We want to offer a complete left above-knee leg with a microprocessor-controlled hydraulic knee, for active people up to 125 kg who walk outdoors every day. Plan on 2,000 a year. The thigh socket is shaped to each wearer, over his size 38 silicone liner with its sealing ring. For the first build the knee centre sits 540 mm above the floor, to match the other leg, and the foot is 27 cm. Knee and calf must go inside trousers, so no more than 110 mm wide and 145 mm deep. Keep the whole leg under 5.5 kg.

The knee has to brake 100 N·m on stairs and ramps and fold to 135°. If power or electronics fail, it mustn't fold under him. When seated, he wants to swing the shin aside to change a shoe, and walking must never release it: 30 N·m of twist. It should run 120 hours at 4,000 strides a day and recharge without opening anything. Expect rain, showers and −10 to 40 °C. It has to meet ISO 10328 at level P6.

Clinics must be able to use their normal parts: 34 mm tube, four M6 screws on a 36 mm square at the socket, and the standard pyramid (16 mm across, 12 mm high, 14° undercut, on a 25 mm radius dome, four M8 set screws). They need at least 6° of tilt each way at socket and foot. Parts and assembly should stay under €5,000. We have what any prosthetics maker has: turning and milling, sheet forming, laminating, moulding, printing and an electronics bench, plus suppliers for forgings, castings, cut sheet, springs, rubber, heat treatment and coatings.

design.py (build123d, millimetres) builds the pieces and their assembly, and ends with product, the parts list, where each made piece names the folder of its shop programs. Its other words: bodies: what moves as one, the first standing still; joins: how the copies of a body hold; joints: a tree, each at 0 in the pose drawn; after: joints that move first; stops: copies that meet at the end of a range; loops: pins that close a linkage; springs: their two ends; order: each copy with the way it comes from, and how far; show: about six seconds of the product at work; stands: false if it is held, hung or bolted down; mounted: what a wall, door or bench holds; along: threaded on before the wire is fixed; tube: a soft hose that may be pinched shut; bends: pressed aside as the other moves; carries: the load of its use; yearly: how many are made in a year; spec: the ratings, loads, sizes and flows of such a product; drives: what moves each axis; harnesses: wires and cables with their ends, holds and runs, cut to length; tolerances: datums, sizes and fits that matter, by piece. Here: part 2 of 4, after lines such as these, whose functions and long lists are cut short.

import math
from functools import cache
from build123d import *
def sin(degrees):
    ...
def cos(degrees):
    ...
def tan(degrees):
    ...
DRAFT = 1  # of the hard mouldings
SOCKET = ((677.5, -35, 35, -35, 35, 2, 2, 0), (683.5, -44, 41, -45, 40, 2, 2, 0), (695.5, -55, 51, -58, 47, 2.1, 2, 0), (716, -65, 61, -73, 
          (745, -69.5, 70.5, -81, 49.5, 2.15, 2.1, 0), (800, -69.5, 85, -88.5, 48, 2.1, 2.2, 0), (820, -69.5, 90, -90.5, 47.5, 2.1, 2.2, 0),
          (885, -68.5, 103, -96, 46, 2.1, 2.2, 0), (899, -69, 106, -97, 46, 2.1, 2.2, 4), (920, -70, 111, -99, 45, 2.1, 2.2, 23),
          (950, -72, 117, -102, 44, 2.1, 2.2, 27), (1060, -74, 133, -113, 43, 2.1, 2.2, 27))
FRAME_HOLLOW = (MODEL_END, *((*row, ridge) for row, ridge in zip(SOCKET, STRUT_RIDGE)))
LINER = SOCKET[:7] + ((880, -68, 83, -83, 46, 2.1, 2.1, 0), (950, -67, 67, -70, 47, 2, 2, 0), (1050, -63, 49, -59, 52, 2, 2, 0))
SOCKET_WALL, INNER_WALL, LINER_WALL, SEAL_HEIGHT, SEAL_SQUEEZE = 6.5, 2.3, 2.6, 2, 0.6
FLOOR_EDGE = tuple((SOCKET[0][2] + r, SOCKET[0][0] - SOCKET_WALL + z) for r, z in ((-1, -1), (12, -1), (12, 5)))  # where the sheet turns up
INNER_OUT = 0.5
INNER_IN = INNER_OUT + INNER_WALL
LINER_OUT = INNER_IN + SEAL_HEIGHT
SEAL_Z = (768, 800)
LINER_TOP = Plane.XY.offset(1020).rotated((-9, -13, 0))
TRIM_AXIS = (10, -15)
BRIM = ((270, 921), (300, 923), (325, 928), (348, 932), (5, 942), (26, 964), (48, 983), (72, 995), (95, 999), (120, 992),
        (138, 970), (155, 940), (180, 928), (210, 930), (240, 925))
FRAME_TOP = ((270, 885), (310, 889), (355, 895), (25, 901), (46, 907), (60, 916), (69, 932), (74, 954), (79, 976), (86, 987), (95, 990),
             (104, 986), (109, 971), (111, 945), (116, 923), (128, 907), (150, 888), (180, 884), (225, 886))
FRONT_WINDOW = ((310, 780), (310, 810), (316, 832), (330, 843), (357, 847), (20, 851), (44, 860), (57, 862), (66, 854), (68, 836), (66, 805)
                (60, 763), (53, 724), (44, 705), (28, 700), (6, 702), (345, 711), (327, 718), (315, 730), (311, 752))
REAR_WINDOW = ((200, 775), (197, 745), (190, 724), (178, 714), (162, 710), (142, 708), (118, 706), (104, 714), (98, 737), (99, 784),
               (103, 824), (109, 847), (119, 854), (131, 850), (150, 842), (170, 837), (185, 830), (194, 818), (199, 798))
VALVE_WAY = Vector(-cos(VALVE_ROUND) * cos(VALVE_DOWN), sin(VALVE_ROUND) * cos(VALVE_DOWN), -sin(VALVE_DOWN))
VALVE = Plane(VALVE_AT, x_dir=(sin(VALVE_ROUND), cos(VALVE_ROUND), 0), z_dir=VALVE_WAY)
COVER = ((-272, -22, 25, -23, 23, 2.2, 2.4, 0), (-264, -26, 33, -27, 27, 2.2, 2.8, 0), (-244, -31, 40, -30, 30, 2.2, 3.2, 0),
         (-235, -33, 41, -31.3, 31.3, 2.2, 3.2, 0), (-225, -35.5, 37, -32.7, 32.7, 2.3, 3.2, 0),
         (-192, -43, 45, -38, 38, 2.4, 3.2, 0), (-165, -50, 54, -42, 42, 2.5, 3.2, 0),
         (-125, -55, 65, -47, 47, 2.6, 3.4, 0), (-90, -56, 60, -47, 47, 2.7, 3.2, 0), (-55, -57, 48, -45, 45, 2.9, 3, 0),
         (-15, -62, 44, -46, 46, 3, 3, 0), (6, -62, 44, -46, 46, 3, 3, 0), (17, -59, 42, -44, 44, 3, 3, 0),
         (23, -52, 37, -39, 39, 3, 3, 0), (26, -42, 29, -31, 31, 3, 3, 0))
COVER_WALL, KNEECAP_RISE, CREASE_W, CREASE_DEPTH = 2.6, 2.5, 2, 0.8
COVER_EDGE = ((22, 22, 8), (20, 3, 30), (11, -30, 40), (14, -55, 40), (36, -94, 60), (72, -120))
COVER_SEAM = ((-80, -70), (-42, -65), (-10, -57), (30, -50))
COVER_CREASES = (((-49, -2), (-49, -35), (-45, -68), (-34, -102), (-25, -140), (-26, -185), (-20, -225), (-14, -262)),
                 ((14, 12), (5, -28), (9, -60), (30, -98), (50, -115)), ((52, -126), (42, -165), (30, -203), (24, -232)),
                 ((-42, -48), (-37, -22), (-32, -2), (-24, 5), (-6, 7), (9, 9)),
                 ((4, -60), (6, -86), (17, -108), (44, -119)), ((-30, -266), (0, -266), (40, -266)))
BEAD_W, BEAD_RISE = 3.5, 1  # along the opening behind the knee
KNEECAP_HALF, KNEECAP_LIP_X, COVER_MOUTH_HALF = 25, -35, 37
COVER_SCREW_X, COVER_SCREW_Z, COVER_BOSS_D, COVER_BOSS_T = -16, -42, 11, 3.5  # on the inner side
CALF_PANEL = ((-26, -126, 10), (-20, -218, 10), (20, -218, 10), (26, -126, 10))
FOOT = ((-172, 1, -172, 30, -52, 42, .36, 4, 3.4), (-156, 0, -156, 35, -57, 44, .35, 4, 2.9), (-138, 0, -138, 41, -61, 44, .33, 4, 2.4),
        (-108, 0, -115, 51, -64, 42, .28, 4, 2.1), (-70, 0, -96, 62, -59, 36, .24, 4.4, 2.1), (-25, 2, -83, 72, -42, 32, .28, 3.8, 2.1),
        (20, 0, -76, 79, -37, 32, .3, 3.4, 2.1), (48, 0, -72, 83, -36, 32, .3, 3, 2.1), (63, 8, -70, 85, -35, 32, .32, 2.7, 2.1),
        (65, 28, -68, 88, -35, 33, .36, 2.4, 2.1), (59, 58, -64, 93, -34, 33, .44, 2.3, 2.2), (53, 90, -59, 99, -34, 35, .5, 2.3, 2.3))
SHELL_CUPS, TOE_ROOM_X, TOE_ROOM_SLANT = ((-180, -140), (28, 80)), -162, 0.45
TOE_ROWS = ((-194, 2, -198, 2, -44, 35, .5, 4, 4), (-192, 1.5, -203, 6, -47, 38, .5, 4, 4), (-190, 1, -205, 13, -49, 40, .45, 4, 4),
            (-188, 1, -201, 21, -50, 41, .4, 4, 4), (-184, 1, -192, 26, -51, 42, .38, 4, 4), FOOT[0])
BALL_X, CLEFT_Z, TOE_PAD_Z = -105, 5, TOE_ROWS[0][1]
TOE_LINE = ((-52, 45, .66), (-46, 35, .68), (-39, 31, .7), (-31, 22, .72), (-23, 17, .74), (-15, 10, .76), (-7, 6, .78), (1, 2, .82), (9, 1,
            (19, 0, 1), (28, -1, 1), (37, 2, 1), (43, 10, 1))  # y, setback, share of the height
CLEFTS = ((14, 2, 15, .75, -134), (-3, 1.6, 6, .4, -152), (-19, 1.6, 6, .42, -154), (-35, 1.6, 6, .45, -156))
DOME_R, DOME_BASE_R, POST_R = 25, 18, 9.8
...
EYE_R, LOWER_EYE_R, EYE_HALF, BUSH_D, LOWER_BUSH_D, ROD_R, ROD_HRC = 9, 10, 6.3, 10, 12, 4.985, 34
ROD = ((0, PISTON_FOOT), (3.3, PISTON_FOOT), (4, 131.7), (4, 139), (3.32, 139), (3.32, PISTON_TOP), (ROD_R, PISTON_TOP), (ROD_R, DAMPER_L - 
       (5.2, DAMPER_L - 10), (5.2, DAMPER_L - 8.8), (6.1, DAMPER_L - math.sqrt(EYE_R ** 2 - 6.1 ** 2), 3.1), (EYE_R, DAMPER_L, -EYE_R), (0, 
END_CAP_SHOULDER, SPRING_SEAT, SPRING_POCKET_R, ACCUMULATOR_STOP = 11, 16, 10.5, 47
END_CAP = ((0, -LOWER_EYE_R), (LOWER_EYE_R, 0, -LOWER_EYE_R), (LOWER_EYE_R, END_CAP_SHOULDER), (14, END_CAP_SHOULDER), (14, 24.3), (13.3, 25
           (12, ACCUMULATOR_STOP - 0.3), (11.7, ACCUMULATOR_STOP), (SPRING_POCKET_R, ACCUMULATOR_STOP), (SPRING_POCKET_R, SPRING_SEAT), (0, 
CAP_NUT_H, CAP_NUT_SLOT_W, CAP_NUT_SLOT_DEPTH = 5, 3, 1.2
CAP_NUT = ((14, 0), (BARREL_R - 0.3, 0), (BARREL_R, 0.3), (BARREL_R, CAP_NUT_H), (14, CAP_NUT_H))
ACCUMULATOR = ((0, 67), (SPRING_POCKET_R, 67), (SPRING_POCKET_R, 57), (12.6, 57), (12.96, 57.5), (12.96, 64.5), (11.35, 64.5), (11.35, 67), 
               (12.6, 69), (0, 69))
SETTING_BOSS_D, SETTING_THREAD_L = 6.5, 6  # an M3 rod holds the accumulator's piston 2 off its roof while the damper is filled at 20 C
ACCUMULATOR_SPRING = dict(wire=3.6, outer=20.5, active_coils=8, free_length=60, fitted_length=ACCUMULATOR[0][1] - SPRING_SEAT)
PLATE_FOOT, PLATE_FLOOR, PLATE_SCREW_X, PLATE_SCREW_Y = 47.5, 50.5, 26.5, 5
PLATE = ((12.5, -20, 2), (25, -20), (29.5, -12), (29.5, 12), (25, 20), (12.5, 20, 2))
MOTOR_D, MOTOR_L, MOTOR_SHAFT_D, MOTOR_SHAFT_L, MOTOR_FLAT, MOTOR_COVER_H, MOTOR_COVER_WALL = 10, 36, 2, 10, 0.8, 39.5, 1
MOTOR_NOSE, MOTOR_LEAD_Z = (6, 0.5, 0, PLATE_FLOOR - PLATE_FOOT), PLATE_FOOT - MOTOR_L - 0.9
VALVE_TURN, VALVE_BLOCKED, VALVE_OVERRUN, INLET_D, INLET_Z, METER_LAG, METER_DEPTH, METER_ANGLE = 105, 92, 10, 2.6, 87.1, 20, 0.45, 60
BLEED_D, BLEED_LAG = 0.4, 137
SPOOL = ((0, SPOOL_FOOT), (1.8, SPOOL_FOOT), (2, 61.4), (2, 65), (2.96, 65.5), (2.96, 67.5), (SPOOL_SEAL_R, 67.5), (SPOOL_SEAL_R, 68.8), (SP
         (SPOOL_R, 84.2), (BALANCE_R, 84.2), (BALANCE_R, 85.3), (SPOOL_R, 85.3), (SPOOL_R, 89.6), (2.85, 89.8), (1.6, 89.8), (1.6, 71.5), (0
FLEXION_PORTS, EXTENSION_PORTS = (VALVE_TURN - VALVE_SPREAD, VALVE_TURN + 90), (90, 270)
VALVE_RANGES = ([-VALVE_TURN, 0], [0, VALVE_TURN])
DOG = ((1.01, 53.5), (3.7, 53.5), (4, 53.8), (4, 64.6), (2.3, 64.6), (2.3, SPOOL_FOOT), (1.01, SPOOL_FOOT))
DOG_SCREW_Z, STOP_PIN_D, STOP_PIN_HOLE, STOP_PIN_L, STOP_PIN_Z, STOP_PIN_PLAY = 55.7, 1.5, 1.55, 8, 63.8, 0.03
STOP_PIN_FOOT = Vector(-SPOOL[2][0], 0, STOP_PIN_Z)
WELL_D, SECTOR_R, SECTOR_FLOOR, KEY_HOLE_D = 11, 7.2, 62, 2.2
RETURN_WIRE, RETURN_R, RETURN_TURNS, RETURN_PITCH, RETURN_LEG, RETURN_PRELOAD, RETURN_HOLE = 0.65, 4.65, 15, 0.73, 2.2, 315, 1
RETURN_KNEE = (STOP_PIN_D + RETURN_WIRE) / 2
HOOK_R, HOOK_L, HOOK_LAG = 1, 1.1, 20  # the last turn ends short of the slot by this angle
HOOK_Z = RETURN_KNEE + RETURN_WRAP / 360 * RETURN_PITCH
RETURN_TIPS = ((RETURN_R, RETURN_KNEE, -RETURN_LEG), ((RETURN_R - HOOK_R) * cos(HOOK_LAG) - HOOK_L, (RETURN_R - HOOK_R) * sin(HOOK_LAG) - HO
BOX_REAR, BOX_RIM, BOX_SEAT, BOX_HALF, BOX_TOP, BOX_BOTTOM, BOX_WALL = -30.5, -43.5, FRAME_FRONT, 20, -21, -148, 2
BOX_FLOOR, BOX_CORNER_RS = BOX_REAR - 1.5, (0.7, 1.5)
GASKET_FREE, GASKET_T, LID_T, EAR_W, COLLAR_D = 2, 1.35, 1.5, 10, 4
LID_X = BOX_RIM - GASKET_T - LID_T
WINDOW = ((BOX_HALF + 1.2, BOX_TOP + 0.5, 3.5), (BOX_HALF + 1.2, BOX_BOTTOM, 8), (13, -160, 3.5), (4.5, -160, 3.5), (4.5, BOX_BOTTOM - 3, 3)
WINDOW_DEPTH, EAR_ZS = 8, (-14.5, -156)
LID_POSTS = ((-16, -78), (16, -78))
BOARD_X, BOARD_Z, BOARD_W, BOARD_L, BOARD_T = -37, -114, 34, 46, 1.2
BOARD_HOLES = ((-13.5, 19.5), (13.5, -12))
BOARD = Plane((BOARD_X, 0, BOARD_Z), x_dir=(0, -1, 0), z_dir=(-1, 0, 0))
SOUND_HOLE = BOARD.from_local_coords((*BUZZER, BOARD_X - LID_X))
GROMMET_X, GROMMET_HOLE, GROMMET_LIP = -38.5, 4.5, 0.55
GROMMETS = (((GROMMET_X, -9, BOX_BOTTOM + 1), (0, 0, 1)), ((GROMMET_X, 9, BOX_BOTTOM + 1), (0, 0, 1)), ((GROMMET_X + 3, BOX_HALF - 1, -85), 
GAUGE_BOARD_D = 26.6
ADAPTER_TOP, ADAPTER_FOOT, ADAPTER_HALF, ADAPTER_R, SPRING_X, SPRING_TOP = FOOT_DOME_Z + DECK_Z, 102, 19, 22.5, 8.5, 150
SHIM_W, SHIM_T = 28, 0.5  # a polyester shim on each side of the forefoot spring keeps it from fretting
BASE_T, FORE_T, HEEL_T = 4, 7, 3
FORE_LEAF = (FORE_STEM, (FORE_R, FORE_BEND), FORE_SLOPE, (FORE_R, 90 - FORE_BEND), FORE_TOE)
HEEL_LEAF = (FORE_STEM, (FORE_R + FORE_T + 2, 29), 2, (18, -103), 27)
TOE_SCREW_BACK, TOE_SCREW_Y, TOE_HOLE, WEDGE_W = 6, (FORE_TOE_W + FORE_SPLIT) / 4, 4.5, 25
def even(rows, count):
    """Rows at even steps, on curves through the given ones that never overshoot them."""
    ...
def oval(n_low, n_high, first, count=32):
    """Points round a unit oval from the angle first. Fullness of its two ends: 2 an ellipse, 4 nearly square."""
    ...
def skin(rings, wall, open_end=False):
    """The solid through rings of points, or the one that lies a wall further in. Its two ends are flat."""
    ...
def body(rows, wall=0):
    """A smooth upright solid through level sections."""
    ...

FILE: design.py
def foot_ring(row, count):
    xb, zb, xt, zt, y0, y1, widest, n_sole, n_top = row
    shares = [(widest + u * (1 - widest if u > 0 else widest), v) for u, v, _ in oval(n_sole, n_top, 180, count)]
    return [Vector(xb + (xt - xb) * f, (y0 + y1) / 2 - v * (y1 - y0) / 2, zb + (zt - zb) * f) for f, v in shares]


def toe_line(y, rows=even(TOE_LINE, 1000)):
    """Setback and share of the height."""
    return min(rows, key=lambda row: abs(row[0] - y))[1:]


def toed(p, y, hollow):
    """Where the toes take a point of the forefoot that runs out at y. The hollow passes under the floors of the clefts."""
    def ahead_of(x):
        return max((x - p.X) / (x - TOE_ROWS[2][2]), 0)

    setback, share = toe_line(y)
    x, z = p.X + setback * ahead_of(BALL_X) ** 1.4, p.Z - (p.Z - TOE_PAD_Z) * (1 - share) * ahead_of(BALL_X) ** 1.4
    if hollow:
        return Vector(p.X + TOE_ROOM_SLANT * (FOOT[1][5] - p.Y) * ahead_of(BALL_X) ** 1.4, p.Y, z * (1 - 0.55 * ahead_of(CLEFTS[0][4])))
    for at, half, notch, depth, end in CLEFTS:
        near, along = 1 / (1 + ((y - at) / half) ** 2), ahead_of(end)
        x += notch * near * along ** 3
        height = max(z - TOE_PAD_Z, 0)
        z -= height ** 2 / (height + CLEFT_Z) * depth * near * sin(90 * along) ** 2
    return Vector(x, p.Y, z)


@cache
def last(wall=0):
    """The foot, or its hollow, through sections that fan out from upright at the toes to level at the ankle."""
    rows, count = even(FOOT, 36), 32 if wall else 160
    for _ in range(2):
        rows[1:-1] = [[(a + 2 * b + c) / 4 for a, b, c in zip(*three)] for three in zip(rows, rows[1:], rows[2:])]
    rows, ends = rows if wall else even(TOE_ROWS, 7)[:-1] + rows, foot_ring(TOE_ROWS[-2], count)
    rings = [[toed(p, (p if row[0] < TOE_ROWS[-2][0] else end).Y, bool(wall)) for p, end in zip(foot_ring(row, count), ends)] for row in rows]
    return skin(rings, wall, open_end=True)


def limb(rows, wall=0):
    """A socket body with the flat that the valve's dummy leaves."""
    return body(rows, wall).split(VALVE.offset(-SOCKET_WALL - wall), keep=Keep.BOTTOM)


def nested(rows, wall, sunk=0):
    """A socket body that stands on the anchor plate."""
    return limb(rows, wall).split(Plane.XY.offset(SOCKET_FLOOR + wall - sunk))


def frame_model(wall=0):
    return limb(FRAME_HOLLOW, wall).split(Plane.XY.offset(SOCKET[0][0] + wall))


def trim_face(line):
    """The face that a knife sweeps, held level and toward the socket's axis, along a closed line of (angle, z)."""
    chords = [math.hypot(80 * math.radians((b[0] - a[0] + 180) % 360 - 180), b[1] - a[1]) for a, b in zip(line, line[1:] + line[:1])]
    run = [sum(chords[:k]) for k in range(len(line) + 1)]
    rails = [Edge.make_spline([Vector(TRIM_AXIS[0] - r * cos(a), TRIM_AXIS[1] - r * sin(a), z) for a, z in line], periodic=True, parameters=run)
             for r in (30, 150)]
    return Face.make_surface_from_curves(*rails)


def strokes(face, count=6):
    """A long cut as several strokes of the knife."""
    return Shell([Face.make_surface_from_curves(*[Edge.make_spline([face.position_at((k + j / 16) / count, v) for j in range(17)], parameters=list(range(17)))
                                                  for v in (0, 1)]) for k in range(count)])


def trimmed(shell, *cuts):
    """What stays of a socket shell, with its bottom, after the cuts."""
    for cut in cuts:
        shell = min(shell.split(cut, keep=Keep.ALL), key=lambda s: min(v.Z for v in s.vertices()))
    return shell


# ---------------------------------------------------------------- features that many pieces share

def half_section(points):
    """The section of a turned piece."""
    with BuildSketch(Plane.XZ, mode=Mode.PRIVATE) as section:
        with BuildLine():
            for a, b in zip(points, points[1:] + points[:1]):
                RadiusArc(a[:2], b[:2], b[2]) if len(b) > 2 else Line(a[:2], b[:2])
        make_face()
    return section.sketch


def outline(corners, plane=Plane.XZ):
    """A polygon; a third number rounds that corner."""
    with BuildSketch(plane, mode=Mode.PRIVATE) as shape:
        Polygon(*[c[:2] for c in corners], align=None)
        for x, y, radius in (c for c in corners if len(c) > 2):
            fillet(shape.vertices().sort_by_distance((x, y, 0))[0], radius)
    return shape.sketch


def mirrored(corners):
    """One half of an outline, and its image across the second axis."""
    return (*corners, *[(-c[0], *c[1:]) for c in corners[::-1]])


def across(corners, half=80):
    """A side outline drawn out to both sides."""
    return extrude(outline(corners), half, both=True, mode=Mode.PRIVATE)


def block(xs, ys, zs):
    return Solid.make_box(abs(xs[1] - xs[0]), abs(ys[1] - ys[0]), abs(zs[1] - zs[0]), Plane((min(xs), min(ys), min(zs))))


def peg(at, way, d, length):
    return Solid.make_cylinder(d / 2, length, Plane(at, z_dir=way))


def drafted(at, way, d, length, draft=DRAFT):
    """A peg that widens along its way."""
    return Solid.make_cone(d / 2, d / 2 + length * tan(draft), length, Plane(at, z_dir=way))


def hole(at, way, d, depth, sink=0):
    """A hole in the piece being built; sink is the diameter of a 90 degree countersink."""
    add(peg(at, way, d, depth), mode=Mode.SUBTRACT)
    if sink:
        add(Solid.make_cone(sink / 2, d / 2, (sink - d) / 2, Plane(at, z_dir=way)), mode=Mode.SUBTRACT)


def drill_point(at, way, d):
    add(Solid.make_cone(d / 2, 0, d / 2 / tan(59), Plane(at, z_dir=way)), mode=Mode.SUBTRACT)


def tapped(at, way, d, pitch, depth):
    """A blind tapped hole, drilled two pitches deeper."""
    hole(at, way, d, depth)
    hole(at, way, d - pitch, depth + 2 * pitch)


def place(at, way):
    return Plane(at, z_dir=way).location


def point(where, *at):
    return tuple((where * Pos(*at)).position)


def heading(where, *way):
    return tuple((where * Pos(*way)).position - where.position)


def turned(points):
    with BuildPart(mode=Mode.PRIVATE) as piece:
        revolve(half_section(points), Axis.Z)
    return piece.part


def ring(bore, outside, length):
    with BuildPart(mode=Mode.PRIVATE) as piece:
        with BuildSketch():
            Circle(outside / 2)
            if bore:
                Circle(bore / 2, mode=Mode.SUBTRACT)
        extrude(amount=length)
    return piece.part


def coil_spring(sizes):
    return ring(sizes["outer"] - 2 * sizes["wire"], sizes["outer"], sizes["fitted_length"])


def cut_pyramid():
    """The four undercut faces, cut from the round post on a dome."""
    knuckle = PYRAMID_ROOT + (PYRAMID_W - PYRAMID_NECK) / 2 / tan(UNDERCUT)
    flank = across(((PYRAMID_NECK / 2, PYRAMID_ROOT, NECK_R), (12, PYRAMID_ROOT), (12, PYRAMID_TOP + 1), (PYRAMID_W / 2, PYRAMID_TOP + 1), (PYRAMID_W / 2, knuckle)), 12)
    for angle in (0, 90, 180, 270):
        add(flank.rotate(Axis.Z, angle), mode=Mode.SUBTRACT)


def pyramid_on_deck():
    """The dome and pyramid that stand on the knee head and on the foot adapter."""
    with BuildPart(mode=Mode.PRIVATE) as boss:
        revolve(half_section(((0, DECK_Z), (DOME_BASE_R, DECK_Z)) + DOME), Axis.Z)
        cut_pyramid()
    return boss.part


def receiver_outline():
    """A receiver with its four screw bosses, seen along its axis."""
    with BuildSketch(Plane.XY.offset(RIM), mode=Mode.PRIVATE) as kept:
        Circle(RECEIVER_R + 0.1)
        with PolarLocations(0, 2, angular_range=180):
            Rectangle(2 * LOBE_R + 8, LOBE_W)
        fillet([v for v in kept.vertices() if math.hypot(v.X, v.Y) < LOBE_R], 3.5)
    return kept.sketch


def cut_receiver(end=Location()):
    """Bosses and M8 holes of a pyramid receiver."""
    scallops = Plane.XY.offset(RIM) * Face(Wire.make_circle(LOBE_R + 1)) - receiver_outline()
    add(end * extrude(scallops, LOBE_TOP - RIM, dir=(0, 0, 1), mode=Mode.PRIVATE), mode=Mode.SUBTRACT)
    for screw in SET_SCREWS:
        hole(point(end * screw, 0, 0, 3), heading(end * screw, 0, 0, -1), 8, 14)


def collar_outline(z, radius, lug_r, lug_w, blend=5.5):
    """A pinch collar with its lugs at the rear."""
    with BuildSketch(Plane.XY.offset(z), mode=Mode.PRIVATE) as collar:
        Circle(radius)
        Rectangle(lug_r + 2, lug_w, align=(Align.MIN, Align.CENTER))
        fillet([v for v in collar.vertices() if 0 < v.X < radius], blend)
    return collar.sketch


def cut_pinch(x, seat, z):
    """Thread, clearance and counterbore of an M5 pinch screw."""
    hole((x, 0, z), (0, -1, 0), 5, 15)
    hole((x, 0, z), (0, 1, 0), 5.5, 15)
    hole((x, seat, z), (0, 1, 0), 9, 15)


def teardrop(plane, grow=0):
    """Outline of an axle cap, its tail forward."""
    lean = math.degrees(math.asin((CAP_R - CAP_TAIL_R) / -CAP_TAIL))
    with BuildSketch(plane, mode=Mode.PRIVATE) as drop:
        with BuildLine():
            ends = [[(x - (r + grow) * sin(lean), side * (r + grow) * cos(lean)) for side in (1, -1)] for x, r in ((0, CAP_R), (CAP_TAIL, CAP_TAIL_R))]
            ThreePointArc(ends[0][1], (CAP_R + grow, 0), ends[0][0])
            Line(ends[0][0], ends[1][0])
            ThreePointArc(ends[1][0], (CAP_TAIL - CAP_TAIL_R - grow, 0), ends[1][1])
            Line(ends[1][1], ends[0][1])
        make_face()
    return drop.sketch


def leaf_stations(x, thickness, steps):
    """(x, z, heading) on a leaf's middle line at the start, middle and end of each straight and bend. Heading 0 is down."""
    stations = [(x + thickness / 2, SPRING_TOP, 0)]
    for step in steps:
        for _ in range(2):
            x, z, h = stations[-1]
            turn = step[1] / 2 if isinstance(step, tuple) else 0
            chord = (2 * step[0] + thickness) * sin(abs(turn) / 2) if turn else step / 2
            stations.append((x - chord * sin(h + turn / 2), z - chord * cos(h + turn / 2), h + turn))
    return stations


def leaf_plane(x, z, h):
    """The middle plane of a leaf at a station, with x along the leaf."""
    return Plane((x, 0, z), x_dir=(-sin(h), 0, -cos(h)), z_dir=(-cos(h), 0, sin(h)))


def leaf(stations, thickness):
    """Side view of a leaf spring."""
    faces = [[(x + s * cos(h), z - s * sin(h)) for x, z, h in stations] for s in (thickness / 2, -thickness / 2)]
    with BuildSketch(Plane.XZ, mode=Mode.PRIVATE) as side:
        with BuildLine():
            for face in faces:
                for k in range(0, len(face) - 1, 2):
                    Line(face[k], face[k + 2]) if stations[k][2] == stations[k + 2][2] else ThreePointArc(*face[k:k + 3])
            for k in (0, -1):
                Line(faces[0][k], faces[1][k])
        make_face()
    return side.sketch


FORE_X = SPRING_X + SHIM_T
HEEL_X = FORE_X + FORE_T + SHIM_T
FORE_STATIONS = leaf_stations(FORE_X, FORE_T, FORE_LEAF)
HEEL_STATIONS = leaf_stations(HEEL_X, HEEL_T, HEEL_LEAF)
TOE_SCREW_X = FORE_STATIONS[-1][0] + TOE_SCREW_BACK
CLAMP_PLATE_X = HEEL_X + HEEL_T


# ---------------------------------------------------------------- socket

def make_liner():
    """As it is worn, pressed to the socket's shape."""
    with BuildPart() as liner:
        add(nested(LINER, LINER_OUT, SEAL_HEIGHT))
        add(nested(LINER, LINER_OUT + LINER_WALL, SEAL_HEIGHT), mode=Mode.SUBTRACT)
        split(bisect_by=LINER_TOP, keep=Keep.BOTTOM)
    return liner.part


def make_liner_seal():
    with BuildPart() as seal:
        add(body(SOCKET, INNER_IN - SEAL_SQUEEZE) & block((-150, 150), (-150, 150), SEAL_Z))
        add(body(LINER, LINER_OUT), mode=Mode.SUBTRACT)
    return seal.part


def make_inner_socket():
    with BuildPart() as socket:
        add(trimmed(nested(SOCKET, INNER_OUT) - nested(SOCKET, INNER_IN), trim_face(BRIM)))
        hole(VALVE.origin, -VALVE_WAY, VALVE_HOLE, 1 - VALVE_FLANGE)
    return socket.part


def make_socket_frame():
    with BuildPart() as frame:
        cuts = [strokes(trim_face(line)) for line in (FRAME_TOP, FRONT_WINDOW, REAR_WINDOW)]
        add(trimmed(frame_model(-SOCKET_WALL) - frame_model(), *cuts))
        revolve(half_section(FLOOR_EDGE), Axis.Z, mode=Mode.SUBTRACT)
        fold = Axis(VALVE.offset(-SOCKET_WALL).origin, VALVE.y_dir).intersect(Plane.XY.offset(SOCKET[0][0]))
        split(bisect_by=Plane(fold, z_dir=VALVE_WAY - (0, 0, 1)).offset(SOCKET_WALL - 0.3), keep=Keep.BOTTOM)
        hole(VALVE.origin, -VALVE_WAY, VALVE_HOLE + 0.25, SOCKET_WALL + 1)
        for x, y in ANCHOR_SCREWS:
            hole((x, y, SOCKET_FLOOR), (0, 0, -1), ANCHOR_HOLE, 20)
    return frame.part


def make_anchor():
    with BuildPart() as anchor:
        revolve(half_section(ANCHOR), Axis.Z)
        extrude(Face(Wire.make_circle(FLANGE_R + 2)) - collar_outline(0, HUB_R, ANCHOR_LUG_R, ANCHOR_LUG_W), HUB_H, dir=(0, 0, 1), mode=Mode.SUBTRACT)
        add(block((0, 40), (-SLIT / 2, SLIT / 2), (0, HUB_H)), mode=Mode.SUBTRACT)
        add(block((RELIEF_X, 40), (-40, 40), (HUB_H - ANCHOR_RELIEF, HUB_H)), mode=Mode.SUBTRACT)
        cut_pinch(*ANCHOR_PINCH)
        for at in ANCHOR_SCREWS:
            hole((*at, HUB_H), (0, 0, 1), 6, ANCHOR_H)
    return anchor.part


def make_anchor_plate():
    with BuildPart() as plate:
        with BuildSketch():  # turned so that its screws miss the valve and the anchor's lugs
            side = ANCHOR_SQUARE + 2 * ANCHOR_PLATE_R
            RectangleRounded(side, side, ANCHOR_PLATE_R, rotation=45 + ANCHOR_TURN)
        extrude(amount=ANCHOR_PLATE_T)
        hole((0, 0, 0), (0, 0, 1), ANCHOR_PLATE_HOLE, ANCHOR_PLATE_T)
        for at in ANCHOR_SCREWS:
            hole((*at, ANCHOR_PLATE_T), (0, 0, -1), 6.4, ANCHOR_PLATE_T, sink=SINK_M6)
    return plate.part


def make_socket_pyramid():
    with BuildPart() as pyramid:
        revolve(half_section(SOCKET_PYRAMID), Axis.Z)
        cut_pyramid()
    return pyramid.part


def make_valve_seat():
    with BuildPart() as seat:
        revolve(half_section(VALVE_SEAT), Axis.Z)
        add(Pos(0, 0, VALVE_FLANGE - VALVE_GROOVE[2]) * ring(*VALVE_GROOVE), mode=Mode.SUBTRACT)
    return seat.part


def make_valve_nut():
    return turned(VALVE_NUT)


def make_valve_cap():
    with BuildPart() as cap:
        revolve(half_section(VALVE_CAP), Axis.Z)
        add(block((-10, 10), (-AIR_SLOT_W / 2, AIR_SLOT_W / 2), (VALVE_CAP[2][1], AIR_SLOT_FLOOR)), mode=Mode.SUBTRACT)
    return cap.part


def make_valve_disc():
    return ring(2 * POPPET_NECK_R, VALVE_DISC_D, VALVE_DISC_T)


def make_valve_poppet():
    return turned(POPPET)


def make_valve_knob():
    return turned(KNOB)


def make_valve_spring():
    return coil_spring(VALVE_SPRING)


# ---------------------------------------------------------------- double adapter and rotator

def make_double_adapter():
    with BuildPart() as adapter:
        revolve(half_section(DOUBLE), Axis.Z)
        cut_receiver()
        cut_receiver(DOUBLE_FAR_END)
    return adapter.part


def key_slot(z, beyond=0):
    """The way of the lock key, seen from above."""
    with BuildSketch(Plane.XY.offset(z), mode=Mode.PRIVATE) as slot:
        with Locations((KEY_X + BUTTON_TRAVEL / 2, 0)):
            RectangleRounded(KEY_L + BUTTON_TRAVEL + 2 * beyond, KEY_W, KEY_R)
    return slot.sketch


def base_pockets():
    """On both sides of the slider, for lightness."""
    with BuildSketch(Plane.XY.offset(BASE_POCKET_FLOOR), mode=Mode.PRIVATE) as pockets:
        Circle(BASE_POCKET_R)
        Rectangle(3 * BASE_POCKET_R, 2 * BASE_POCKET_Y, mode=Mode.SUBTRACT)
        fillet(pockets.vertices(), 3.2)
    return pockets.sketch


def make_rotator_base():
    with BuildPart() as base:
        revolve(half_section(ROTATOR_BASE), Axis.Z)
        cut_receiver()
        hole((SLIDER_BORE_END, 0, SLIDER_Z), (-1, 0, 0), SLIDER_D, 50)
        extrude(key_slot(SLIDER_Z), ROTATOR_FLOOR - SLIDER_Z, mode=Mode.SUBTRACT)
        extrude(base_pockets(), ROTATOR_FLOOR - BASE_POCKET_FLOOR, mode=Mode.SUBTRACT)
    return base.part


def make_rotator_top():
    with BuildPart() as top:
        revolve(half_section(ROTATOR_TOP), Axis.Z)
        cut_pyramid()
        extrude(key_slot(0, NOTCH_END), LOCK_ROOF, mode=Mode.SUBTRACT)
    return top.part


def make_rotator_ring():
    with BuildPart() as retainer:
        revolve(half_section(ROTATOR_RING), Axis.Z)
        with Locations((0, RING_WRENCH_R, ROTATOR_RING[4][1]), (0, -RING_WRENCH_R, ROTATOR_RING[4][1])):
            Hole(1.5, 2.5)
    return retainer.part


def make_rotator_washer():
    return ring(*ROTATOR_WASHER)


def make_lock_slider():
    with BuildPart() as slider:
        revolve(half_section(SLIDER), Axis.Z)
        add(block((-SLIDER_D, -KEY_SEAT), (-5, 5), (KEY_X - SLIDER_TIP - 5, KEY_X - SLIDER_TIP + 5)), mode=Mode.SUBTRACT)
        hole((-SLIDER_D, 0, KEY_X - SLIDER_TIP), (1, 0, 0), KEY_SHANK_D, 2 * SLIDER_D)
    return slider.part


def make_lock_key():
    with BuildPart() as key:
        revolve(half_section(KEY), Axis.Z)
        with BuildSketch():
            RectangleRounded(KEY_L, KEY_W - KEY_PLAY, KEY_R)
        extrude(amount=KEY_L, both=True, mode=Mode.INTERSECT)
    return key.part


def make_lock_spring():
    return coil_spring(SLIDER_SPRING)


def make_rotator_button():
    (x0, z0), (x1, z1, _) = BUTTON[0], BUTTON[-1]
    core_z, width, height, depth = BUTTON_CORE
    shoulder = (SLIDER_TIP + SPIGOT_L, 0, SLIDER_Z)
    with BuildPart() as button:
        extrude(outline(BUTTON), BUTTON_W / 2, both=True)
        fillet([e for e in button.edges() if abs(e.center().Y) > 1 and e.center().X < BUTTON[2][0] - 0.1], BUTTON_EDGE_R)
        add(peg(shoulder, (-1, 0, 0), SLIDER_D - 0.3, 14).split(Plane((x0, 0, z0 + 0.2), z_dir=(z1 - z0, 0, x0 - x1))))
        hole(shoulder, (-1, 0, 0), 2 * SPIGOT_R + 0.1, SPIGOT_L + 0.2)
        with BuildSketch(Plane.YZ.offset(BUTTON[2][0])):
            with Locations((0, core_z)):
                RectangleRounded(width, height, 1)
        extrude(amount=-depth, taper=2, mode=Mode.SUBTRACT)
    return button.part


def button_way():
    """The slot under the hood, open downward."""
    half = BUTTON_W / 2 + BUTTON_PLAY
    return block((-50, -20), (-half, half), (ROTATOR_COVER[0][1] - 1, BUTTON[3][1] + BUTTON_PLAY))

def make_rotator_cover():
    with BuildPart(mode=Mode.PRIVATE) as hood:
        for z, x, half_length, half_width in NOSE:
            with BuildSketch(Plane((x, 0, z))):
                Ellipse(half_length, half_width)
        loft(ruled=True)
        revolve(half_section(((0, 40), (23.6, 40), (27, 47), (27, 61), (0, 61))), Axis.Z, mode=Mode.SUBTRACT)
    with BuildPart() as cover:
        revolve(half_section(ROTATOR_COVER), Axis.Z)
        add(hood.part)
        add(button_way(), mode=Mode.SUBTRACT)
        split(bisect_by=Plane.YZ.offset(COVER_FLAT_X), keep=Keep.BOTTOM)
    return cover.part


# ---------------------------------------------------------------- knee

def make_knee_head():
    with BuildPart() as head:
        extrude(outline(HEAD), HEAD_HALF, both=True)
        with BuildSketch(Plane.XZ):
            with Locations((PIN_X, PIN_Z)):
                Circle(LUG_R)
            split(bisect_by=Plane.YZ.offset(LUG_FRONT))
        extrude(amount=HEAD_HALF, both=True)
        add(pyramid_on_deck())
        add(block((FORK_FLOOR, 50), (-FORK_HALF, FORK_HALF), (-20, 22)), mode=Mode.SUBTRACT)
        for x, z, d in ((0, 0, AXLE_D), (PIN_X, PIN_Z, PIN_D), *HEAD_HOLES):
            hole((x, -HEAD_HALF, z), (0, 1, 0), d, 2 * HEAD_HALF, sink=d + 0.8)
        for side in (1, -1):
            extrude(outline(HEAD_POCKET, Plane.XZ.offset(-side * HEAD_WEB)), HEAD_HALF, dir=(0, side, 0), mode=Mode.SUBTRACT)
        hole((0, 0, 0), AXLE_SCREW_WAY, 5, 16)
        hole(AXLE_SCREW_WAY * 16, AXLE_SCREW_WAY, 5.5, 15)
        hole((PIN_X, PIN_SCREW_Y, PIN_Z), (1, 0, 0), 4, LUG_R + 1)
    return head.part


def make_axle():
    with BuildPart() as axle:
        revolve(half_section(AXLE), Axis.Z)
        add(block((AXLE_FLAT, 10), (-10, 10), (-3, 3)), mode=Mode.SUBTRACT)
    return axle.part


def make_magnet_holder():
    return turned(MAGNET_HOLDER)


def make_thrust_washer():
    return ring(*THRUST_WASHER)


def make_upper_pin():
    with BuildPart() as pin:
        revolve(half_section(UPPER_PIN), Axis.Z)
        add(block((PIN_FLAT, 10), (-10, 10), (PIN_SCREW_Y - 3, PIN_SCREW_Y + 3)), mode=Mode.SUBTRACT)
    return pin.part


def make_lower_pin():
    with BuildPart() as pin:
        revolve(half_section(LOWER_PIN), Axis.Z)
        for side in (1, -1):
            tapped((0, 0, side * PIVOT_SEAT), (0, 0, -side), 5, 0.8, 8.5)
    return pin.part


def frame_half(z):
    """Half the width of the shin frame."""
    return CHEEK_Y - max(TAPER_Z - z, 0) * tan(FRAME_TAPER)


def frame_plan(top, bottom, x, grow=0, corner=()):
    """The frame seen from behind, between two heights."""
    knuckle = [(CHEEK_Y + grow, TAPER_Z, 100)] * (bottom < TAPER_Z < top)
    return outline(mirrored([(frame_half(bottom) + grow, bottom, *corner), *knuckle, (frame_half(top) + grow, top, *corner)]), Plane.YZ.offset(x))


def frame_bevel(side):
    """The plane of the 45 degree bevel on a lower front edge."""
    start, end = (Vector(x, side * frame_half(z), z) for x, z in FRAME_BEVEL)
    run = end - start
    dip = math.degrees(math.atan2(abs(run.Y), -run.Z) + math.asin(run.X / math.hypot(run.Y, run.Z)))
    return Plane(start, x_dir=run, z_dir=(-1, side * cos(dip), -sin(dip)))


def frame_pocket(top, bottom, floor, way, wall):
    with BuildPart(mode=Mode.PRIVATE) as pocket:
        extrude(frame_plan(top, bottom, floor, -wall, [POCKET_R]), 80, dir=(way, 0, 0))
        fillet(pocket.faces().sort_by(Axis((0, 0, 0), (way, 0, 0)))[0].edges(), FLOOR_R)
    return pocket.part


def between_cheeks(face, reach):
    """The room of the knee head over one face of the bridge."""
    with BuildPart(mode=Mode.PRIVATE) as room:
        extrude(outline(mirrored([(BOSS_Y, 0, BRIDGE_BLEND), (BOSS_Y, 40)])), reach, both=True)
    return face * room.part


def clamp_envelope():
    """The collar and lugs of the tube clamp, blended into the shoulder of the frame."""
    with BuildPart(mode=Mode.PRIVATE) as envelope:
        add(block((-60, 60), (-60, 60), (FRAME_SHOULDER, 40)))
        extrude(collar_outline(FRAME_FOOT - 1, CLAMP_R, CLAMP_LUG_R, CLAMP_LUG_W, CLAMP_BLEND), FRAME_SHOULDER - FRAME_FOOT + 1)
        fillet(envelope.faces().filter_by(Plane.XY).sort_by(Axis.Z)[1].inner_wires()[0].edges(), FLOOR_R)
    return envelope.part


def pad_outline(z, grow=0):
    length, width, radius = PAD_SIZE
    with BuildSketch(Plane((PAD_X, 0, z)), mode=Mode.PRIVATE) as pad:
        RectangleRounded(length + 2 * grow, width + 2 * grow, radius + grow)
    return pad.sketch


def make_shin_frame():
    with BuildPart() as frame:
        extrude(frame_plan(30, FRAME_FOOT - 1, FRAME_FRONT), 80, dir=(1, 0, 0))
        fillet([e for e in frame.faces().sort_by(Axis.X)[0].edges() if abs(e.center().Y) > 1], FRAME_EDGE_R)
        add(across(FRAME), mode=Mode.INTERSECT)
        for side in (1, -1):
            add(frame_bevel(side) * block((-20, 92), (-15, 15), (0, 20)), mode=Mode.SUBTRACT)
        add(clamp_envelope(), mode=Mode.INTERSECT)
        for pocket in FRAME_POCKETS:
            add(frame_pocket(*pocket), mode=Mode.SUBTRACT)
        # Bridge, with the seats of both stops
        for face, reach in ((Plane((0, 0, BRIDGE_TOP), x_dir=(0, 1, 0)), 50), (Plane.YZ.offset(BRIDGE_REAR), 30), (STOP_SEAT, STOP_H)):
            add(between_cheeks(face, reach), mode=Mode.SUBTRACT)
        extrude(pad_outline(NOSE_Z - PAD_T, PAD_PLAY), PAD_T, mode=Mode.SUBTRACT)
        for at in STOP_SCREWS:
            tapped(STOP_SEAT.from_local_coords(at), -STOP_FACE, 3, 0.5, 6)
        for side in (1, -1):
            inward = (0, -side, 0)
            hole((0, side * CHEEK_Y, 0), inward, BEARING_SEAT_D, CHEEK_Y - BEARING_Y, sink=BEARING_D + 0.8)
            hole((0, side * CHEEK_Y, 0), inward, 14, 20)
            tapped((CAP_TAIL, side * CHEEK_Y, 0), inward, 3, 0.5, 8)
            hole((LEAD_X, side * LEAD_WELL_Y, WELL_SPOT_Z), (0, 0, 1), WELL_SPOT_D, CAP_R)
            hole((LEAD_X, side * LEAD_WELL_Y, CAP_R), (0, 0, -1), LEAD_WELL_D, CAP_R - LEAD_WELL_END)
            hole((0, side * PIVOT_SEAT, LOWER_PIN_Z), (0, side, 0), PIVOT_SEAT_D, 10)
            hole((0, side * PIVOT_SEAT, LOWER_PIN_Z), inward, LOWER_PIN_D, PIVOT_SEAT, sink=LOWER_PIN_D + 1)
            for x, z, d in [(x, TIE_Z, TIE_HOLE) for x in TIE_XS] + [(*at, 3) for at in CARRIER_SCREWS]:
                hole((x, side * (frame_half(z) + 1), z), inward, d, FRAME_WALL + 2)
        hole((LEAD_X, CHEEK_Y, 0), (0, -1, 0), LEAD_HOLE, CHEEK_Y - LEAD_WELL_Y)
        hole((COVER_SCREW_X, CHEEK_Y, COVER_SCREW_Z), (0, -1, 0), 3, 7)
        # Window for the electronics housing
        extrude(outline(mirrored(WINDOW), Plane.YZ.offset(BOX_SEAT)), WINDOW_DEPTH, dir=(1, 0, 0), mode=Mode.SUBTRACT)
        tapped((BOX_SEAT, 0, EAR_ZS[0]), (1, 0, 0), 3, 0.5, 7)
        hole((BOX_SEAT, 0, EAR_ZS[1]), (1, 0, 0), 3, WINDOW_DEPTH)
        # Fork of the damper and clamp of the tube
        extrude(outline(mirrored([(PIVOT_FORK_HALF, ROOF_TOP, FORK_R), (PIVOT_FORK_HALF, PIVOT_TOP + 1)]), Plane.YZ),
                PIVOT_HALF + FLOOR_R + 1, both=True, mode=Mode.SUBTRACT)
        hole((0, 0, FRAME_FOOT), (0, 0, 1), CLAMP_BORE, ROOF_FOOT - FRAME_FOOT, sink=CLAMP_BORE + 1)
        hole(TUBE_LEAD, (0, 0, 1), ROOF_HOLE, ROOF_TOP + 3 - TUBE_LEAD[2])
        add(block((0, 40), (-SLIT / 2, SLIT / 2), (FRAME_FOOT, SLIT_END)), mode=Mode.SUBTRACT)
        hole((0, 0, SLIT_END), (1, 0, 0), SLIT_END_D, 40)
        cut_pinch(PINCH_X, PINCH_SEAT, PINCH_Z)
    return frame.part


def carrier_seat(x, z, side):
    """Where a screw of the calf carrier bears."""
    return Vector(x, side * (frame_half(z) + CARRIER_WALL + 0.4), z)


def saddle(depth, past=10):
    """What lies within the calf carrier's skin, or a depth further in, from past one end to past the other."""
    top, foot = (COIL_PAD.from_local_coords((0, v)) for v in CARRIER_ENDS)
    with BuildPart(mode=Mode.PRIVATE) as solid:
        extrude(frame_plan(top.Z + past, foot.Z - past, -80, CARRIER_WALL - depth), 170, dir=(1, 0, 0))
        split(bisect_by=COIL_PAD.offset(-depth), keep=Keep.BOTTOM)
        fillet([e for e in solid.faces().sort_by(Axis.X)[-1].edges() if abs(e.center().Y) > 1], CARRIER_EDGE_R - depth)
    return solid.part


def carrier_side():
    """The calf carrier seen from the side."""
    (x0, z0), (x1, z1) = CARRIER_SCREWS
    ear = CARRIER_EAR_R
    top, foot = (COIL_PAD.from_local_coords((0, v)) for v in CARRIER_ENDS)
    return across(((x0 - ear - 1, z0 + ear, ear), *[(top.X + run, top.Z - run * tan(COIL_LEAN)) for run in (-2.5, 1)],
                   (top.X + 1, foot.Z), (foot.X + 0.5, foot.Z), (foot.X - 9, foot.Z + 3.5), (foot.X - 14, z1 - 2.2 * ear, 2 * ear), (x1 - ear, z1 - ear, ear)))


def make_calf_carrier():
    with BuildPart() as carrier:
        add(saddle(0))
        add(saddle(CARRIER_WALL), mode=Mode.SUBTRACT)
        add(carrier_side(), mode=Mode.INTERSECT)
        for side in (1, -1):
            add(COIL_PAD * block([side * y for y in CARRIER_WINDOW[0]], CARRIER_WINDOW[1], (-5, 1)), mode=Mode.SUBTRACT)
            for at in CARRIER_SCREWS:
                add(peg(carrier_seat(*at, side), (0, -side, 0), 7, 1.5))
                hole(carrier_seat(*at, side), (0, -side, 0), 3.4, 4)
        for v in INSERTS:
            add(peg(COIL_PAD.from_local_coords((0, v)), -COIL_PAD.z_dir, INSERT_BOSS_D, INSERT_L))
            hole(COIL_PAD.from_local_coords((0, v)), -COIL_PAD.z_dir, INSERT_D, INSERT_L)
        hole(COIL_PAD.from_local_coords(COIL_LEAD), -COIL_PAD.z_dir, COIL_LEAD_HOLE, CARRIER_WALL)
    return carrier.part


def make_extension_pad():
    with BuildPart() as pad:
        extrude(pad_outline(0), PAD_T)
    return pad.part


def make_flexion_stop():
    with BuildPart() as stop:
        with BuildSketch():
            RectangleRounded(STOP_W, STOP_H, 2)
        extrude(amount=STOP_T)
        for at in STOP_SCREWS:
            hole((*at, STOP_T), (0, 0, -1), 3.4, STOP_T, sink=SINK_M3)
    return stop.part


def make_axle_cap():
    # Its rim and its screw are bedded in adhesive sealant, which keeps water from the bearing's open end
    roof = SENSOR_Y + SENSOR_T - CHEEK_Y
    with BuildPart() as cap:
        extrude(teardrop(Plane.XY), CAP_T, taper=DRAFT)
        fillet(cap.edges().group_by(Axis.Z)[-1], 1.2)
        add(peg((0, 0, 0), (0, 0, -1), BEARING_D - 0.4, 0.8))
        add(drafted((0, 0, roof), (0, 0, -1), SENSOR_D + 0.4, CAP_T), mode=Mode.SUBTRACT)
        revolve(half_section(CAP_CORING), Axis.Z, mode=Mode.SUBTRACT)
        extrude(outline(mirrored(((2.1, -1), (2, roof))), Plane.YZ), 2 - LEAD_X, dir=(-1, 0, 0), mode=Mode.SUBTRACT)
        add(drafted((CAP_TAIL, 0, CAP_SCREW_SEAT), (0, 0, 1), SINK_M3, CAP_T), mode=Mode.SUBTRACT)
        hole((CAP_TAIL, 0, CAP_SCREW_SEAT), (0, 0, -1), 3.4, CAP_T, sink=SINK_M3)
    return cap.part


# ---------------------------------------------------------------- damper

def make_cylinder():
    up, down = (0, 0, 1), (0, 0, -1)
    with BuildPart() as cylinder:
        add(peg((0, 0, SUMP_FOOT), up, 2 * BARREL_R, BARREL_TOP - SUMP_FOOT))
        extrude(outline((*BLOCK_PLAN, *[(x, -y) for x, y in BLOCK_PLAN[::-1]]), Plane.XY.offset(BLOCK_FOOT)), BLOCK_STEP - BLOCK_FOOT, dir=up)
        extrude(outline(BLOCK), BARREL_R, both=True)
        tapped((0, 0, BARREL_TOP), down, *BARREL_THREAD[:2], BARREL_TOP - BARREL_THREAD[3])
        hole((0, 0, BARREL_TOP), down, MOUTH_D, BARREL_TOP - MOUTH_Z)
        hole((0, 0, BARREL_TOP), down, BARE_BORE_D, BARREL_TOP - BORE_FLOOR)
        tapped((0, 0, SUMP_FOOT), up, *SUMP_THREAD[:2], SUMP_THREAD[3] - SUMP_FOOT)
        hole((0, 0, SUMP_FOOT), up, ACCUMULATOR_D, SUMP_ROOF - SUMP_FOOT)
        for z, way, d in SEAL_CONES:
            add(Solid.make_cone(d / 2 + 0.5, d / 2 - 0.5, 1 / tan(LEAD_IN), Plane((0, 0, z), z_dir=(0, 0, way))), mode=Mode.SUBTRACT)
        # Gallery from the fill plug to the accumulator and the lower chamber's check valves
        hole((FILL_X, 0, GALLERY_Z), (1, 0, 0), FILL_SEAT_D, BLOCK_REAR - FILL_X)
        tapped((FILL_X, 0, GALLERY_Z), (-1, 0, 0), 5, 0.8, FILL_THREAD_L)
        hole((FILL_X, 0, GALLERY_Z), (-1, 0, 0), GALLERY_D - 0.1, GALLERY_L)
        for x, y, z, _ in LOWER_VALVES:
            hole((x, y, z), down, GALLERY_D, z - SUMP_ROOF)
        # Risers to the upper chamber, one from the gallery and one from the hollow of each spool
        for (x, y, z, length), foot, (start, end) in zip(UPPER_VALVES, RISER_FEET, UPPER_PORTS):
            hole((x, y, BLOCK_TOP), down, TOP_PLUG_D, TOP_PLUG_D)
            hole((x, y, BLOCK_TOP), down, RISER_D, BLOCK_TOP - RISER_STEP)
            hole((x, y, BLOCK_TOP), down, CHECK_D + 0.1, BLOCK_TOP - z - length)
            hole((x, y, z), down, GALLERY_D, z - foot + 0.2)
            drill_point((x, y, foot - 0.2), down, GALLERY_D)
            hole(start, end - start, PASSAGE_D, (end - start).length)
        for x, y, z, length in LOWER_VALVES + UPPER_VALVES:
            hole((x, y, z + length), down, CHECK_SEAT_D, length + REAM_RUNOUT)
            drill_point((x, y, z - REAM_RUNOUT), down, CHECK_SEAT_D)
        # Throttles: flexion fed from the lower chamber, extension from the middle riser
        for y in (-VALVE_Y, VALVE_Y):
            hole((VALVE_X, y, BLOCK_FOOT), up, SPOOL_D + HARD_COAT, SPOOL_BORE_TOP - BLOCK_FOOT, sink=SPOOL_D + 1)
            drill_point((VALVE_X, y, SPOOL_BORE_TOP), up, SPOOL_D + HARD_COAT)
        for mouth, way, d, depth in PASSAGES:
            hole(mouth, way, PLUG_D, PLUG_D)
            hole(mouth, way, d, depth)
        for side in (1, -1):
            tapped((PLATE_SCREW_X, side * PLATE_SCREW_Y, BLOCK_FOOT), up, 3, 0.5, 5.5)
        hole(PROBE_AT, up, PROBE_D + 0.1, PROBE_L)
    return cylinder.part


def make_rod_guide():
    with BuildPart() as guide:
        revolve(half_section(GUIDE), Axis.Z)
        with Locations((0, GUIDE_WRENCH_R, GUIDE_TOP), (0, -GUIDE_WRENCH_R, GUIDE_TOP)):
            Hole(1.25, 2)
    return guide.part


def make_piston():
    with BuildPart() as piston:
        revolve(half_section(PISTON), Axis.Z)
        for side in (1, -1):
            hole((0, side * PISTON_WRENCH_R, PISTON_FOOT), (0, 0, 1), 2.5, 3)
    return piston.part


def cut_eye(z, top, bush_d):
    """Two flats and the seat of a bush across a ball end."""
    for side in (1, -1):
        add(block((-15, 15), (side * EYE_HALF, side * 15), (z - 15, z + top)), mode=Mode.SUBTRACT)
    hole((0, -EYE_HALF, z), (0, 1, 0), bush_d, 2 * EYE_HALF, sink=bush_d + 0.6)


def make_piston_rod():
    with BuildPart() as rod:
        revolve(half_section(ROD), Axis.Z)
        cut_eye(DAMPER_L, EYE_R, BUSH_D)
    return rod.part


def make_end_cap():
    with BuildPart() as cap:
        revolve(half_section(END_CAP), Axis.Z)
        cut_eye(0, END_CAP_SHOULDER, LOWER_BUSH_D)
    return cap.part


def make_cap_nut():
    with BuildPart() as nut:
        revolve(half_section(CAP_NUT), Axis.Z)
        with BuildSketch():
            with PolarLocations(0, 2, angular_range=180):
                Rectangle(3 * BARREL_R, CAP_NUT_SLOT_W)
        extrude(amount=CAP_NUT_SLOT_DEPTH, mode=Mode.SUBTRACT)
    return nut.part


def make_accumulator_piston():
    (_, roof), (_, skirt) = ACCUMULATOR[1:3]
    with BuildPart() as piston:
        revolve(half_section(ACCUMULATOR), Axis.Z)
        add(peg((0, 0, skirt), (0, 0, 1), SETTING_BOSS_D, roof - skirt))
        tapped((0, 0, skirt), (0, 0, 1), 3, 0.5, SETTING_THREAD_L)
    return piston.part


def make_accumulator_spring():
    return coil_spring(ACCUMULATOR_SPRING)


def spool(feed, gallery, bleed=False):
    """As it rests; it shuts anticlockwise."""
    root, flank = SPOOL_D / 2 - METER_DEPTH, tan(METER_ANGLE / 2)
    with BuildPart() as valve:
        revolve(half_section(SPOOL), Axis.Z)
        for angle in (feed, feed + 180):
            hole((0, 0, INLET_Z), (cos(angle), sin(angle), 0), INLET_D, SPOOL_D)
            add(across(((root, INLET_Z), (root + 1, INLET_Z - flank), (root + 1, INLET_Z + flank)), SPOOL_D).rotate(Axis.Z, angle - METER_LAG), mode=Mode.SUBTRACT)
        cut_out = block((0, SPOOL_D), (-SPOOL_D, SPOOL_D), (GALLERY_Z - GALLERY_D / 2, GALLERY_Z + GALLERY_D / 2))
        add(cut_out.rotate(Axis.Z, gallery - VALVE_TURN / 2), mode=Mode.SUBTRACT)
        hole(STOP_PIN_FOOT - (1, 0, 0), (1, 0, 0), STOP_PIN_HOLE, STOP_PIN_L)
        if bleed:
            hole((0, 0, THROTTLE_Z), (cos(feed - BLEED_LAG), sin(feed - BLEED_LAG), 0), BLEED_D, SPOOL_D)
    return valve.part


def make_flexion_spool():
    return spool(*FLEXION_PORTS, bleed=True)


def make_extension_spool():
    return spool(*EXTENSION_PORTS)


def make_drive_dog():
    with BuildPart() as dog:
        revolve(half_section(DOG), Axis.Z)
        half = (STOP_PIN_D + STOP_PIN_PLAY) / 2
        add(block((0, SPOOL_D), (-half, half), (SECTOR_FLOOR, BLOCK_FOOT)), mode=Mode.SUBTRACT)
        hole((0, 0, DOG_SCREW_Z), (1, 0, 0), 2, SPOOL_D)
    return dog.part


def make_return_spring():
    """Wound left-handed, so that opening the valve winds it up. Its leg stands in the motor plate, and its hook lies in the dog's slot."""
    foot, hook = map(Vector, RETURN_TIPS)
    ends = ((foot, (0, 0, RETURN_LEG), (RETURN_R, 0, RETURN_KNEE)), (hook, (HOOK_L, 0, 0), (RETURN_R * cos(HOOK_LAG), RETURN_R * sin(HOOK_LAG), HOOK_Z)))
    with BuildPart() as spring:
        add(Pos(0, 0, RETURN_KNEE - RETURN_WIRE / 2) * ring(2 * RETURN_R - RETURN_WIRE, 2 * RETURN_R + RETURN_WIRE, HOOK_Z - RETURN_KNEE + RETURN_WIRE))
        for tip, way, on_coil in ends:
            with BuildLine(mode=Mode.PRIVATE) as leg:
                straight = Line(tip, tip + way)
                TangentArc(straight @ 1, on_coil, tangent=straight % 1)
            sweep(Face(Wire.make_circle(RETURN_WIRE / 2 - 0.005, Plane(tip, z_dir=way))), leg.line)
    return spring.part


def stop_sector(y, turns):
    """The room in which a stop pin swings. One flank is the stop; the other stands clear of the open valve."""
    half = (VALVE_TURN + VALVE_OVERRUN) / 2
    apex, middle = -STOP_PIN_D / 2 / sin(half), turns[1] - half
    with BuildSketch(Plane((VALVE_X, y, SECTOR_FLOOR), x_dir=(cos(middle), sin(middle), 0)), mode=Mode.PRIVATE) as sector:
        Polygon((apex, 0), *[(apex + 10, side * 10 * tan(half)) for side in (-1, 1)], align=None)
        Circle(SECTOR_R, mode=Mode.INTERSECT)
        fillet([v for v in sector.vertices() if abs(v.Y) > 1], 1.05)
    return sector.sketch


def make_motor_plate():
    # Bedded on the valve block in sealant, which also shuts the key holes of the dogs' screws
    with BuildPart() as plate:
        extrude(outline(PLATE, Plane.XY.offset(PLATE_FOOT)), BLOCK_FOOT - PLATE_FOOT, dir=(0, 0, 1))
        hole((0, 0, PLATE_FOOT), (0, 0, 1), 2 * BARREL_R + 0.6, BLOCK_FOOT - PLATE_FOOT)
        for side, turns in zip((-1, 1), VALVE_RANGES):
            hole((VALVE_X, side * VALVE_Y, PLATE_FLOOR), (0, 0, 1), WELL_D, BLOCK_FOOT - PLATE_FLOOR)
            extrude(stop_sector(side * VALVE_Y, turns), BLOCK_FOOT - SECTOR_FLOOR, dir=(0, 0, 1), mode=Mode.SUBTRACT)
            hole((VALVE_X, side * VALVE_Y, DOG_SCREW_Z), (1, 0, 0), KEY_HOLE_D, BLOCK_REAR - VALVE_X)
            hole((VALVE_X, side * VALVE_Y, PLATE_FOOT), (0, 0, 1), MOTOR_NOSE[0], 5)
            hole((PLATE_SCREW_X, side * PLATE_SCREW_Y, PLATE_FOOT), (0, 0, 1), 3.2, BLOCK_FOOT - PLATE_FOOT)
        hole((VALVE_X + RETURN_R, RETURN_KNEE - VALVE_Y, PLATE_FOOT), (0, 0, 1), RETURN_HOLE, 5)
    return plate.part


def make_motor_cover():
    # Keeps water off a motor; its lead is potted in the slot
    with BuildPart() as cover:
        foot = PLATE_FOOT - MOTOR_COVER_H
        add(drafted((0, 0, foot), (0, 0, 1), MOTOR_D + 0.2 + 2 * MOTOR_COVER_WALL, MOTOR_COVER_H, 0.55))
        add(drafted((0, 0, foot + MOTOR_COVER_WALL), (0, 0, 1), MOTOR_D + 0.2, MOTOR_COVER_H, 0.55), mode=Mode.SUBTRACT)
        with BuildSketch(Plane.XZ):
            with Locations((0, MOTOR_LEAD_Z + 0.3)):
                SlotOverall(8, 3.4)
        extrude(amount=MOTOR_D, mode=Mode.SUBTRACT)
    return cover.part


# ---------------------------------------------------------------- electronics

def box_outline(x, inset=0, ears=False):
    """The housing seen from the front."""
    with BuildSketch(Plane.YZ.offset(x), mode=Mode.PRIVATE) as shape:
        with Locations((0, (BOX_TOP + BOX_BOTTOM) / 2)):
            RectangleRounded(2 * (BOX_HALF - inset), BOX_TOP - BOX_BOTTOM - 2 * inset, 4 - inset)
        if ears:
            with Locations((0, sum(EAR_ZS) / 2)):
                SlotCenterToCenter(EAR_ZS[0] - EAR_ZS[1], EAR_W, rotation=90)
        if inset:
            with Locations(*[(y + math.copysign(2, y), z) for y, z in LID_POSTS]):
                SlotCenterToCenter(4, 7.5, mode=Mode.SUBTRACT)
    return shape.sketch

def make_housing():
    with BuildPart() as housing:
        extrude(box_outline(BOX_SEAT), BOX_REAR - BOX_SEAT, taper=DRAFT)
        extrude(box_outline(BOX_RIM, ears=True), BOX_SEAT - BOX_RIM)
        extrude(box_outline(BOX_RIM, BOX_WALL), BOX_FLOOR - BOX_RIM, taper=DRAFT, mode=Mode.SUBTRACT)
        for x, radius in zip((BOX_FLOOR, BOX_REAR), BOX_CORNER_RS):
            fillet(housing.faces().filter_by(Axis.X).filter_by_position(Axis.X, x - 0.1, x + 0.1).edges(), radius)
        for at in BOARD_HOLES:
            add(drafted(BOARD.from_local_coords(at), (1, 0, 0), 5, BOX_FLOOR - BOARD_X))
            hole(BOARD.from_local_coords(at), (1, 0, 0), 1.7, 5.7)
        # The lid seats on four collars, which set the gasket's squeeze
        for y, z in LID_POSTS:
            add(peg((BOX_RIM, y, z), (-1, 0, 0), COLLAR_D, GASKET_T))
            hole((BOX_RIM - GASKET_T, y, z), (1, 0, 0), 1.7, 6.5)
            add(drafted((BOARD_X, y, z), (1, 0, 0), COLLAR_D, BOX_REAR - BOARD_X), mode=Mode.SUBTRACT)
        for z in EAR_ZS:
            add(peg((BOX_RIM, 0, z), (-1, 0, 0), EAR_W - 1, GASKET_T))
            hole((BOX_RIM - GASKET_T, 0, z), (1, 0, 0), 3.4, 5)
        for at, way in GROMMETS:
            hole(Vector(at) - Vector(way) * 2, way, GROMMET_HOLE, 4)
    return housing.part


def make_lid_gasket():
    with BuildPart() as gasket:
        extrude(box_outline(BOX_RIM), -GASKET_FREE)
        extrude(box_outline(BOX_RIM, BOX_WALL), -GASKET_FREE, mode=Mode.SUBTRACT)
        for y, z in LID_POSTS:
            hole((BOX_RIM, y, z), (-1, 0, 0), COLLAR_D, GASKET_FREE)
    return gasket.part


def make_housing_lid():
    with BuildPart() as lid:
        extrude(box_outline(LID_X, ears=True), LID_T)
        for y, z in LID_POSTS:
            hole((LID_X, y, z), (1, 0, 0), 2.5, LID_T)
        for z in EAR_ZS:
            hole((LID_X, 0, z), (1, 0, 0), 3.4, LID_T)
        hole(SOUND_HOLE, (1, 0, 0), 4.5, LID_T)
    return lid.part


def make_main_board():
    with BuildPart() as board:
        with BuildSketch():
            RectangleRounded(BOARD_W, BOARD_L, 1)
            with Locations(*BOARD_HOLES):
                Circle(1.2, mode=Mode.SUBTRACT)
        extrude(amount=BOARD_T)
    return board.part


def make_gauge_board():
    return ring(0, GAUGE_BOARD_D, BOARD_T)


def coil_outline(plane, grow=0):
    with BuildSketch(plane, mode=Mode.PRIVATE) as lemon:
        Circle(17 + grow)
        SlotCenterToCenter(2 * COIL_SCREWS, 9 + 2 * grow, rotation=90)
        fillet([v for v in lemon.vertices() if 10 < abs(v.Y) < COIL_SCREWS - 1], 5)
    return lemon.sketch


def make_coil_cap():
    with BuildPart() as cap:
        extrude(coil_outline(Plane.XY), COIL_CAP_T, taper=DRAFT)
        chamfer(cap.edges().group_by(Axis.Z)[-1], 0.6)
        add(drafted((0, 0, COIL_T + 0.2), (0, 0, -1), COIL_D + 0.6, COIL_CAP_T), mode=Mode.SUBTRACT)
        add(Pos(0, 0, COIL_CAP_T - CHARGER_SEAT[2]) * ring(*CHARGER_SEAT), mode=Mode.SUBTRACT)
        for side in (1, -1):
            hole((0, side * COIL_SCREWS, COIL_CAP_T), (0, 0, -1), 3.4, COIL_CAP_T, sink=SINK_M3)
    return cap.part


# ---------------------------------------------------------------- protector

def below_seam(rise=0):
    return across((*[(x, z + rise) for x, z in COVER_SEAM], (90, -50), (90, -290), (-80, -290)))


def add_bead():
    edge = [(x - BEAD_W, z, *r) for x, z, *r in COVER_EDGE[1:]]
    add(across(((COVER_EDGE[0][0] - BEAD_W, 14), *edge, (90, 14))) & body(COVER, -BEAD_RISE))


def cut_cover():
    """The hollow, the opening behind the knee and the creases that both parts of the protector share."""
    add(body(COVER, COVER_WALL), mode=Mode.SUBTRACT)
    add(across(((KNEECAP_LIP_X, 40), (KNEECAP_LIP_X, 20), *COVER_EDGE, (90, 40))), mode=Mode.SUBTRACT)
    for crease in COVER_CREASES:
        with BuildSketch(Plane.XZ, mode=Mode.PRIVATE) as line:
            with BuildLine():
                middle = Spline(*crease, mode=Mode.PRIVATE)
                flanks = [Spline(*[middle @ (k / 16) + (middle % (k / 16)).cross(Vector(0, 0, side * CREASE_W / 2)) for k in range(17)]) for side in (1, -1)]
                for end in (0, 1):
                    Line(flanks[0] @ end, flanks[1] @ end)
            make_face()
        add(extrude(line.sketch, 60, both=True, mode=Mode.PRIVATE) - body(COVER, CREASE_DEPTH), mode=Mode.SUBTRACT)


def panel_prism(grow=0):
    corners = [(y + math.copysign(grow, y), z + math.copysign(grow, z - COIL_Z), r + grow) for y, z, r in CALF_PANEL]
    return extrude(outline(corners, Plane.YZ), 80, dir=(1, 0, 0), mode=Mode.PRIVATE)
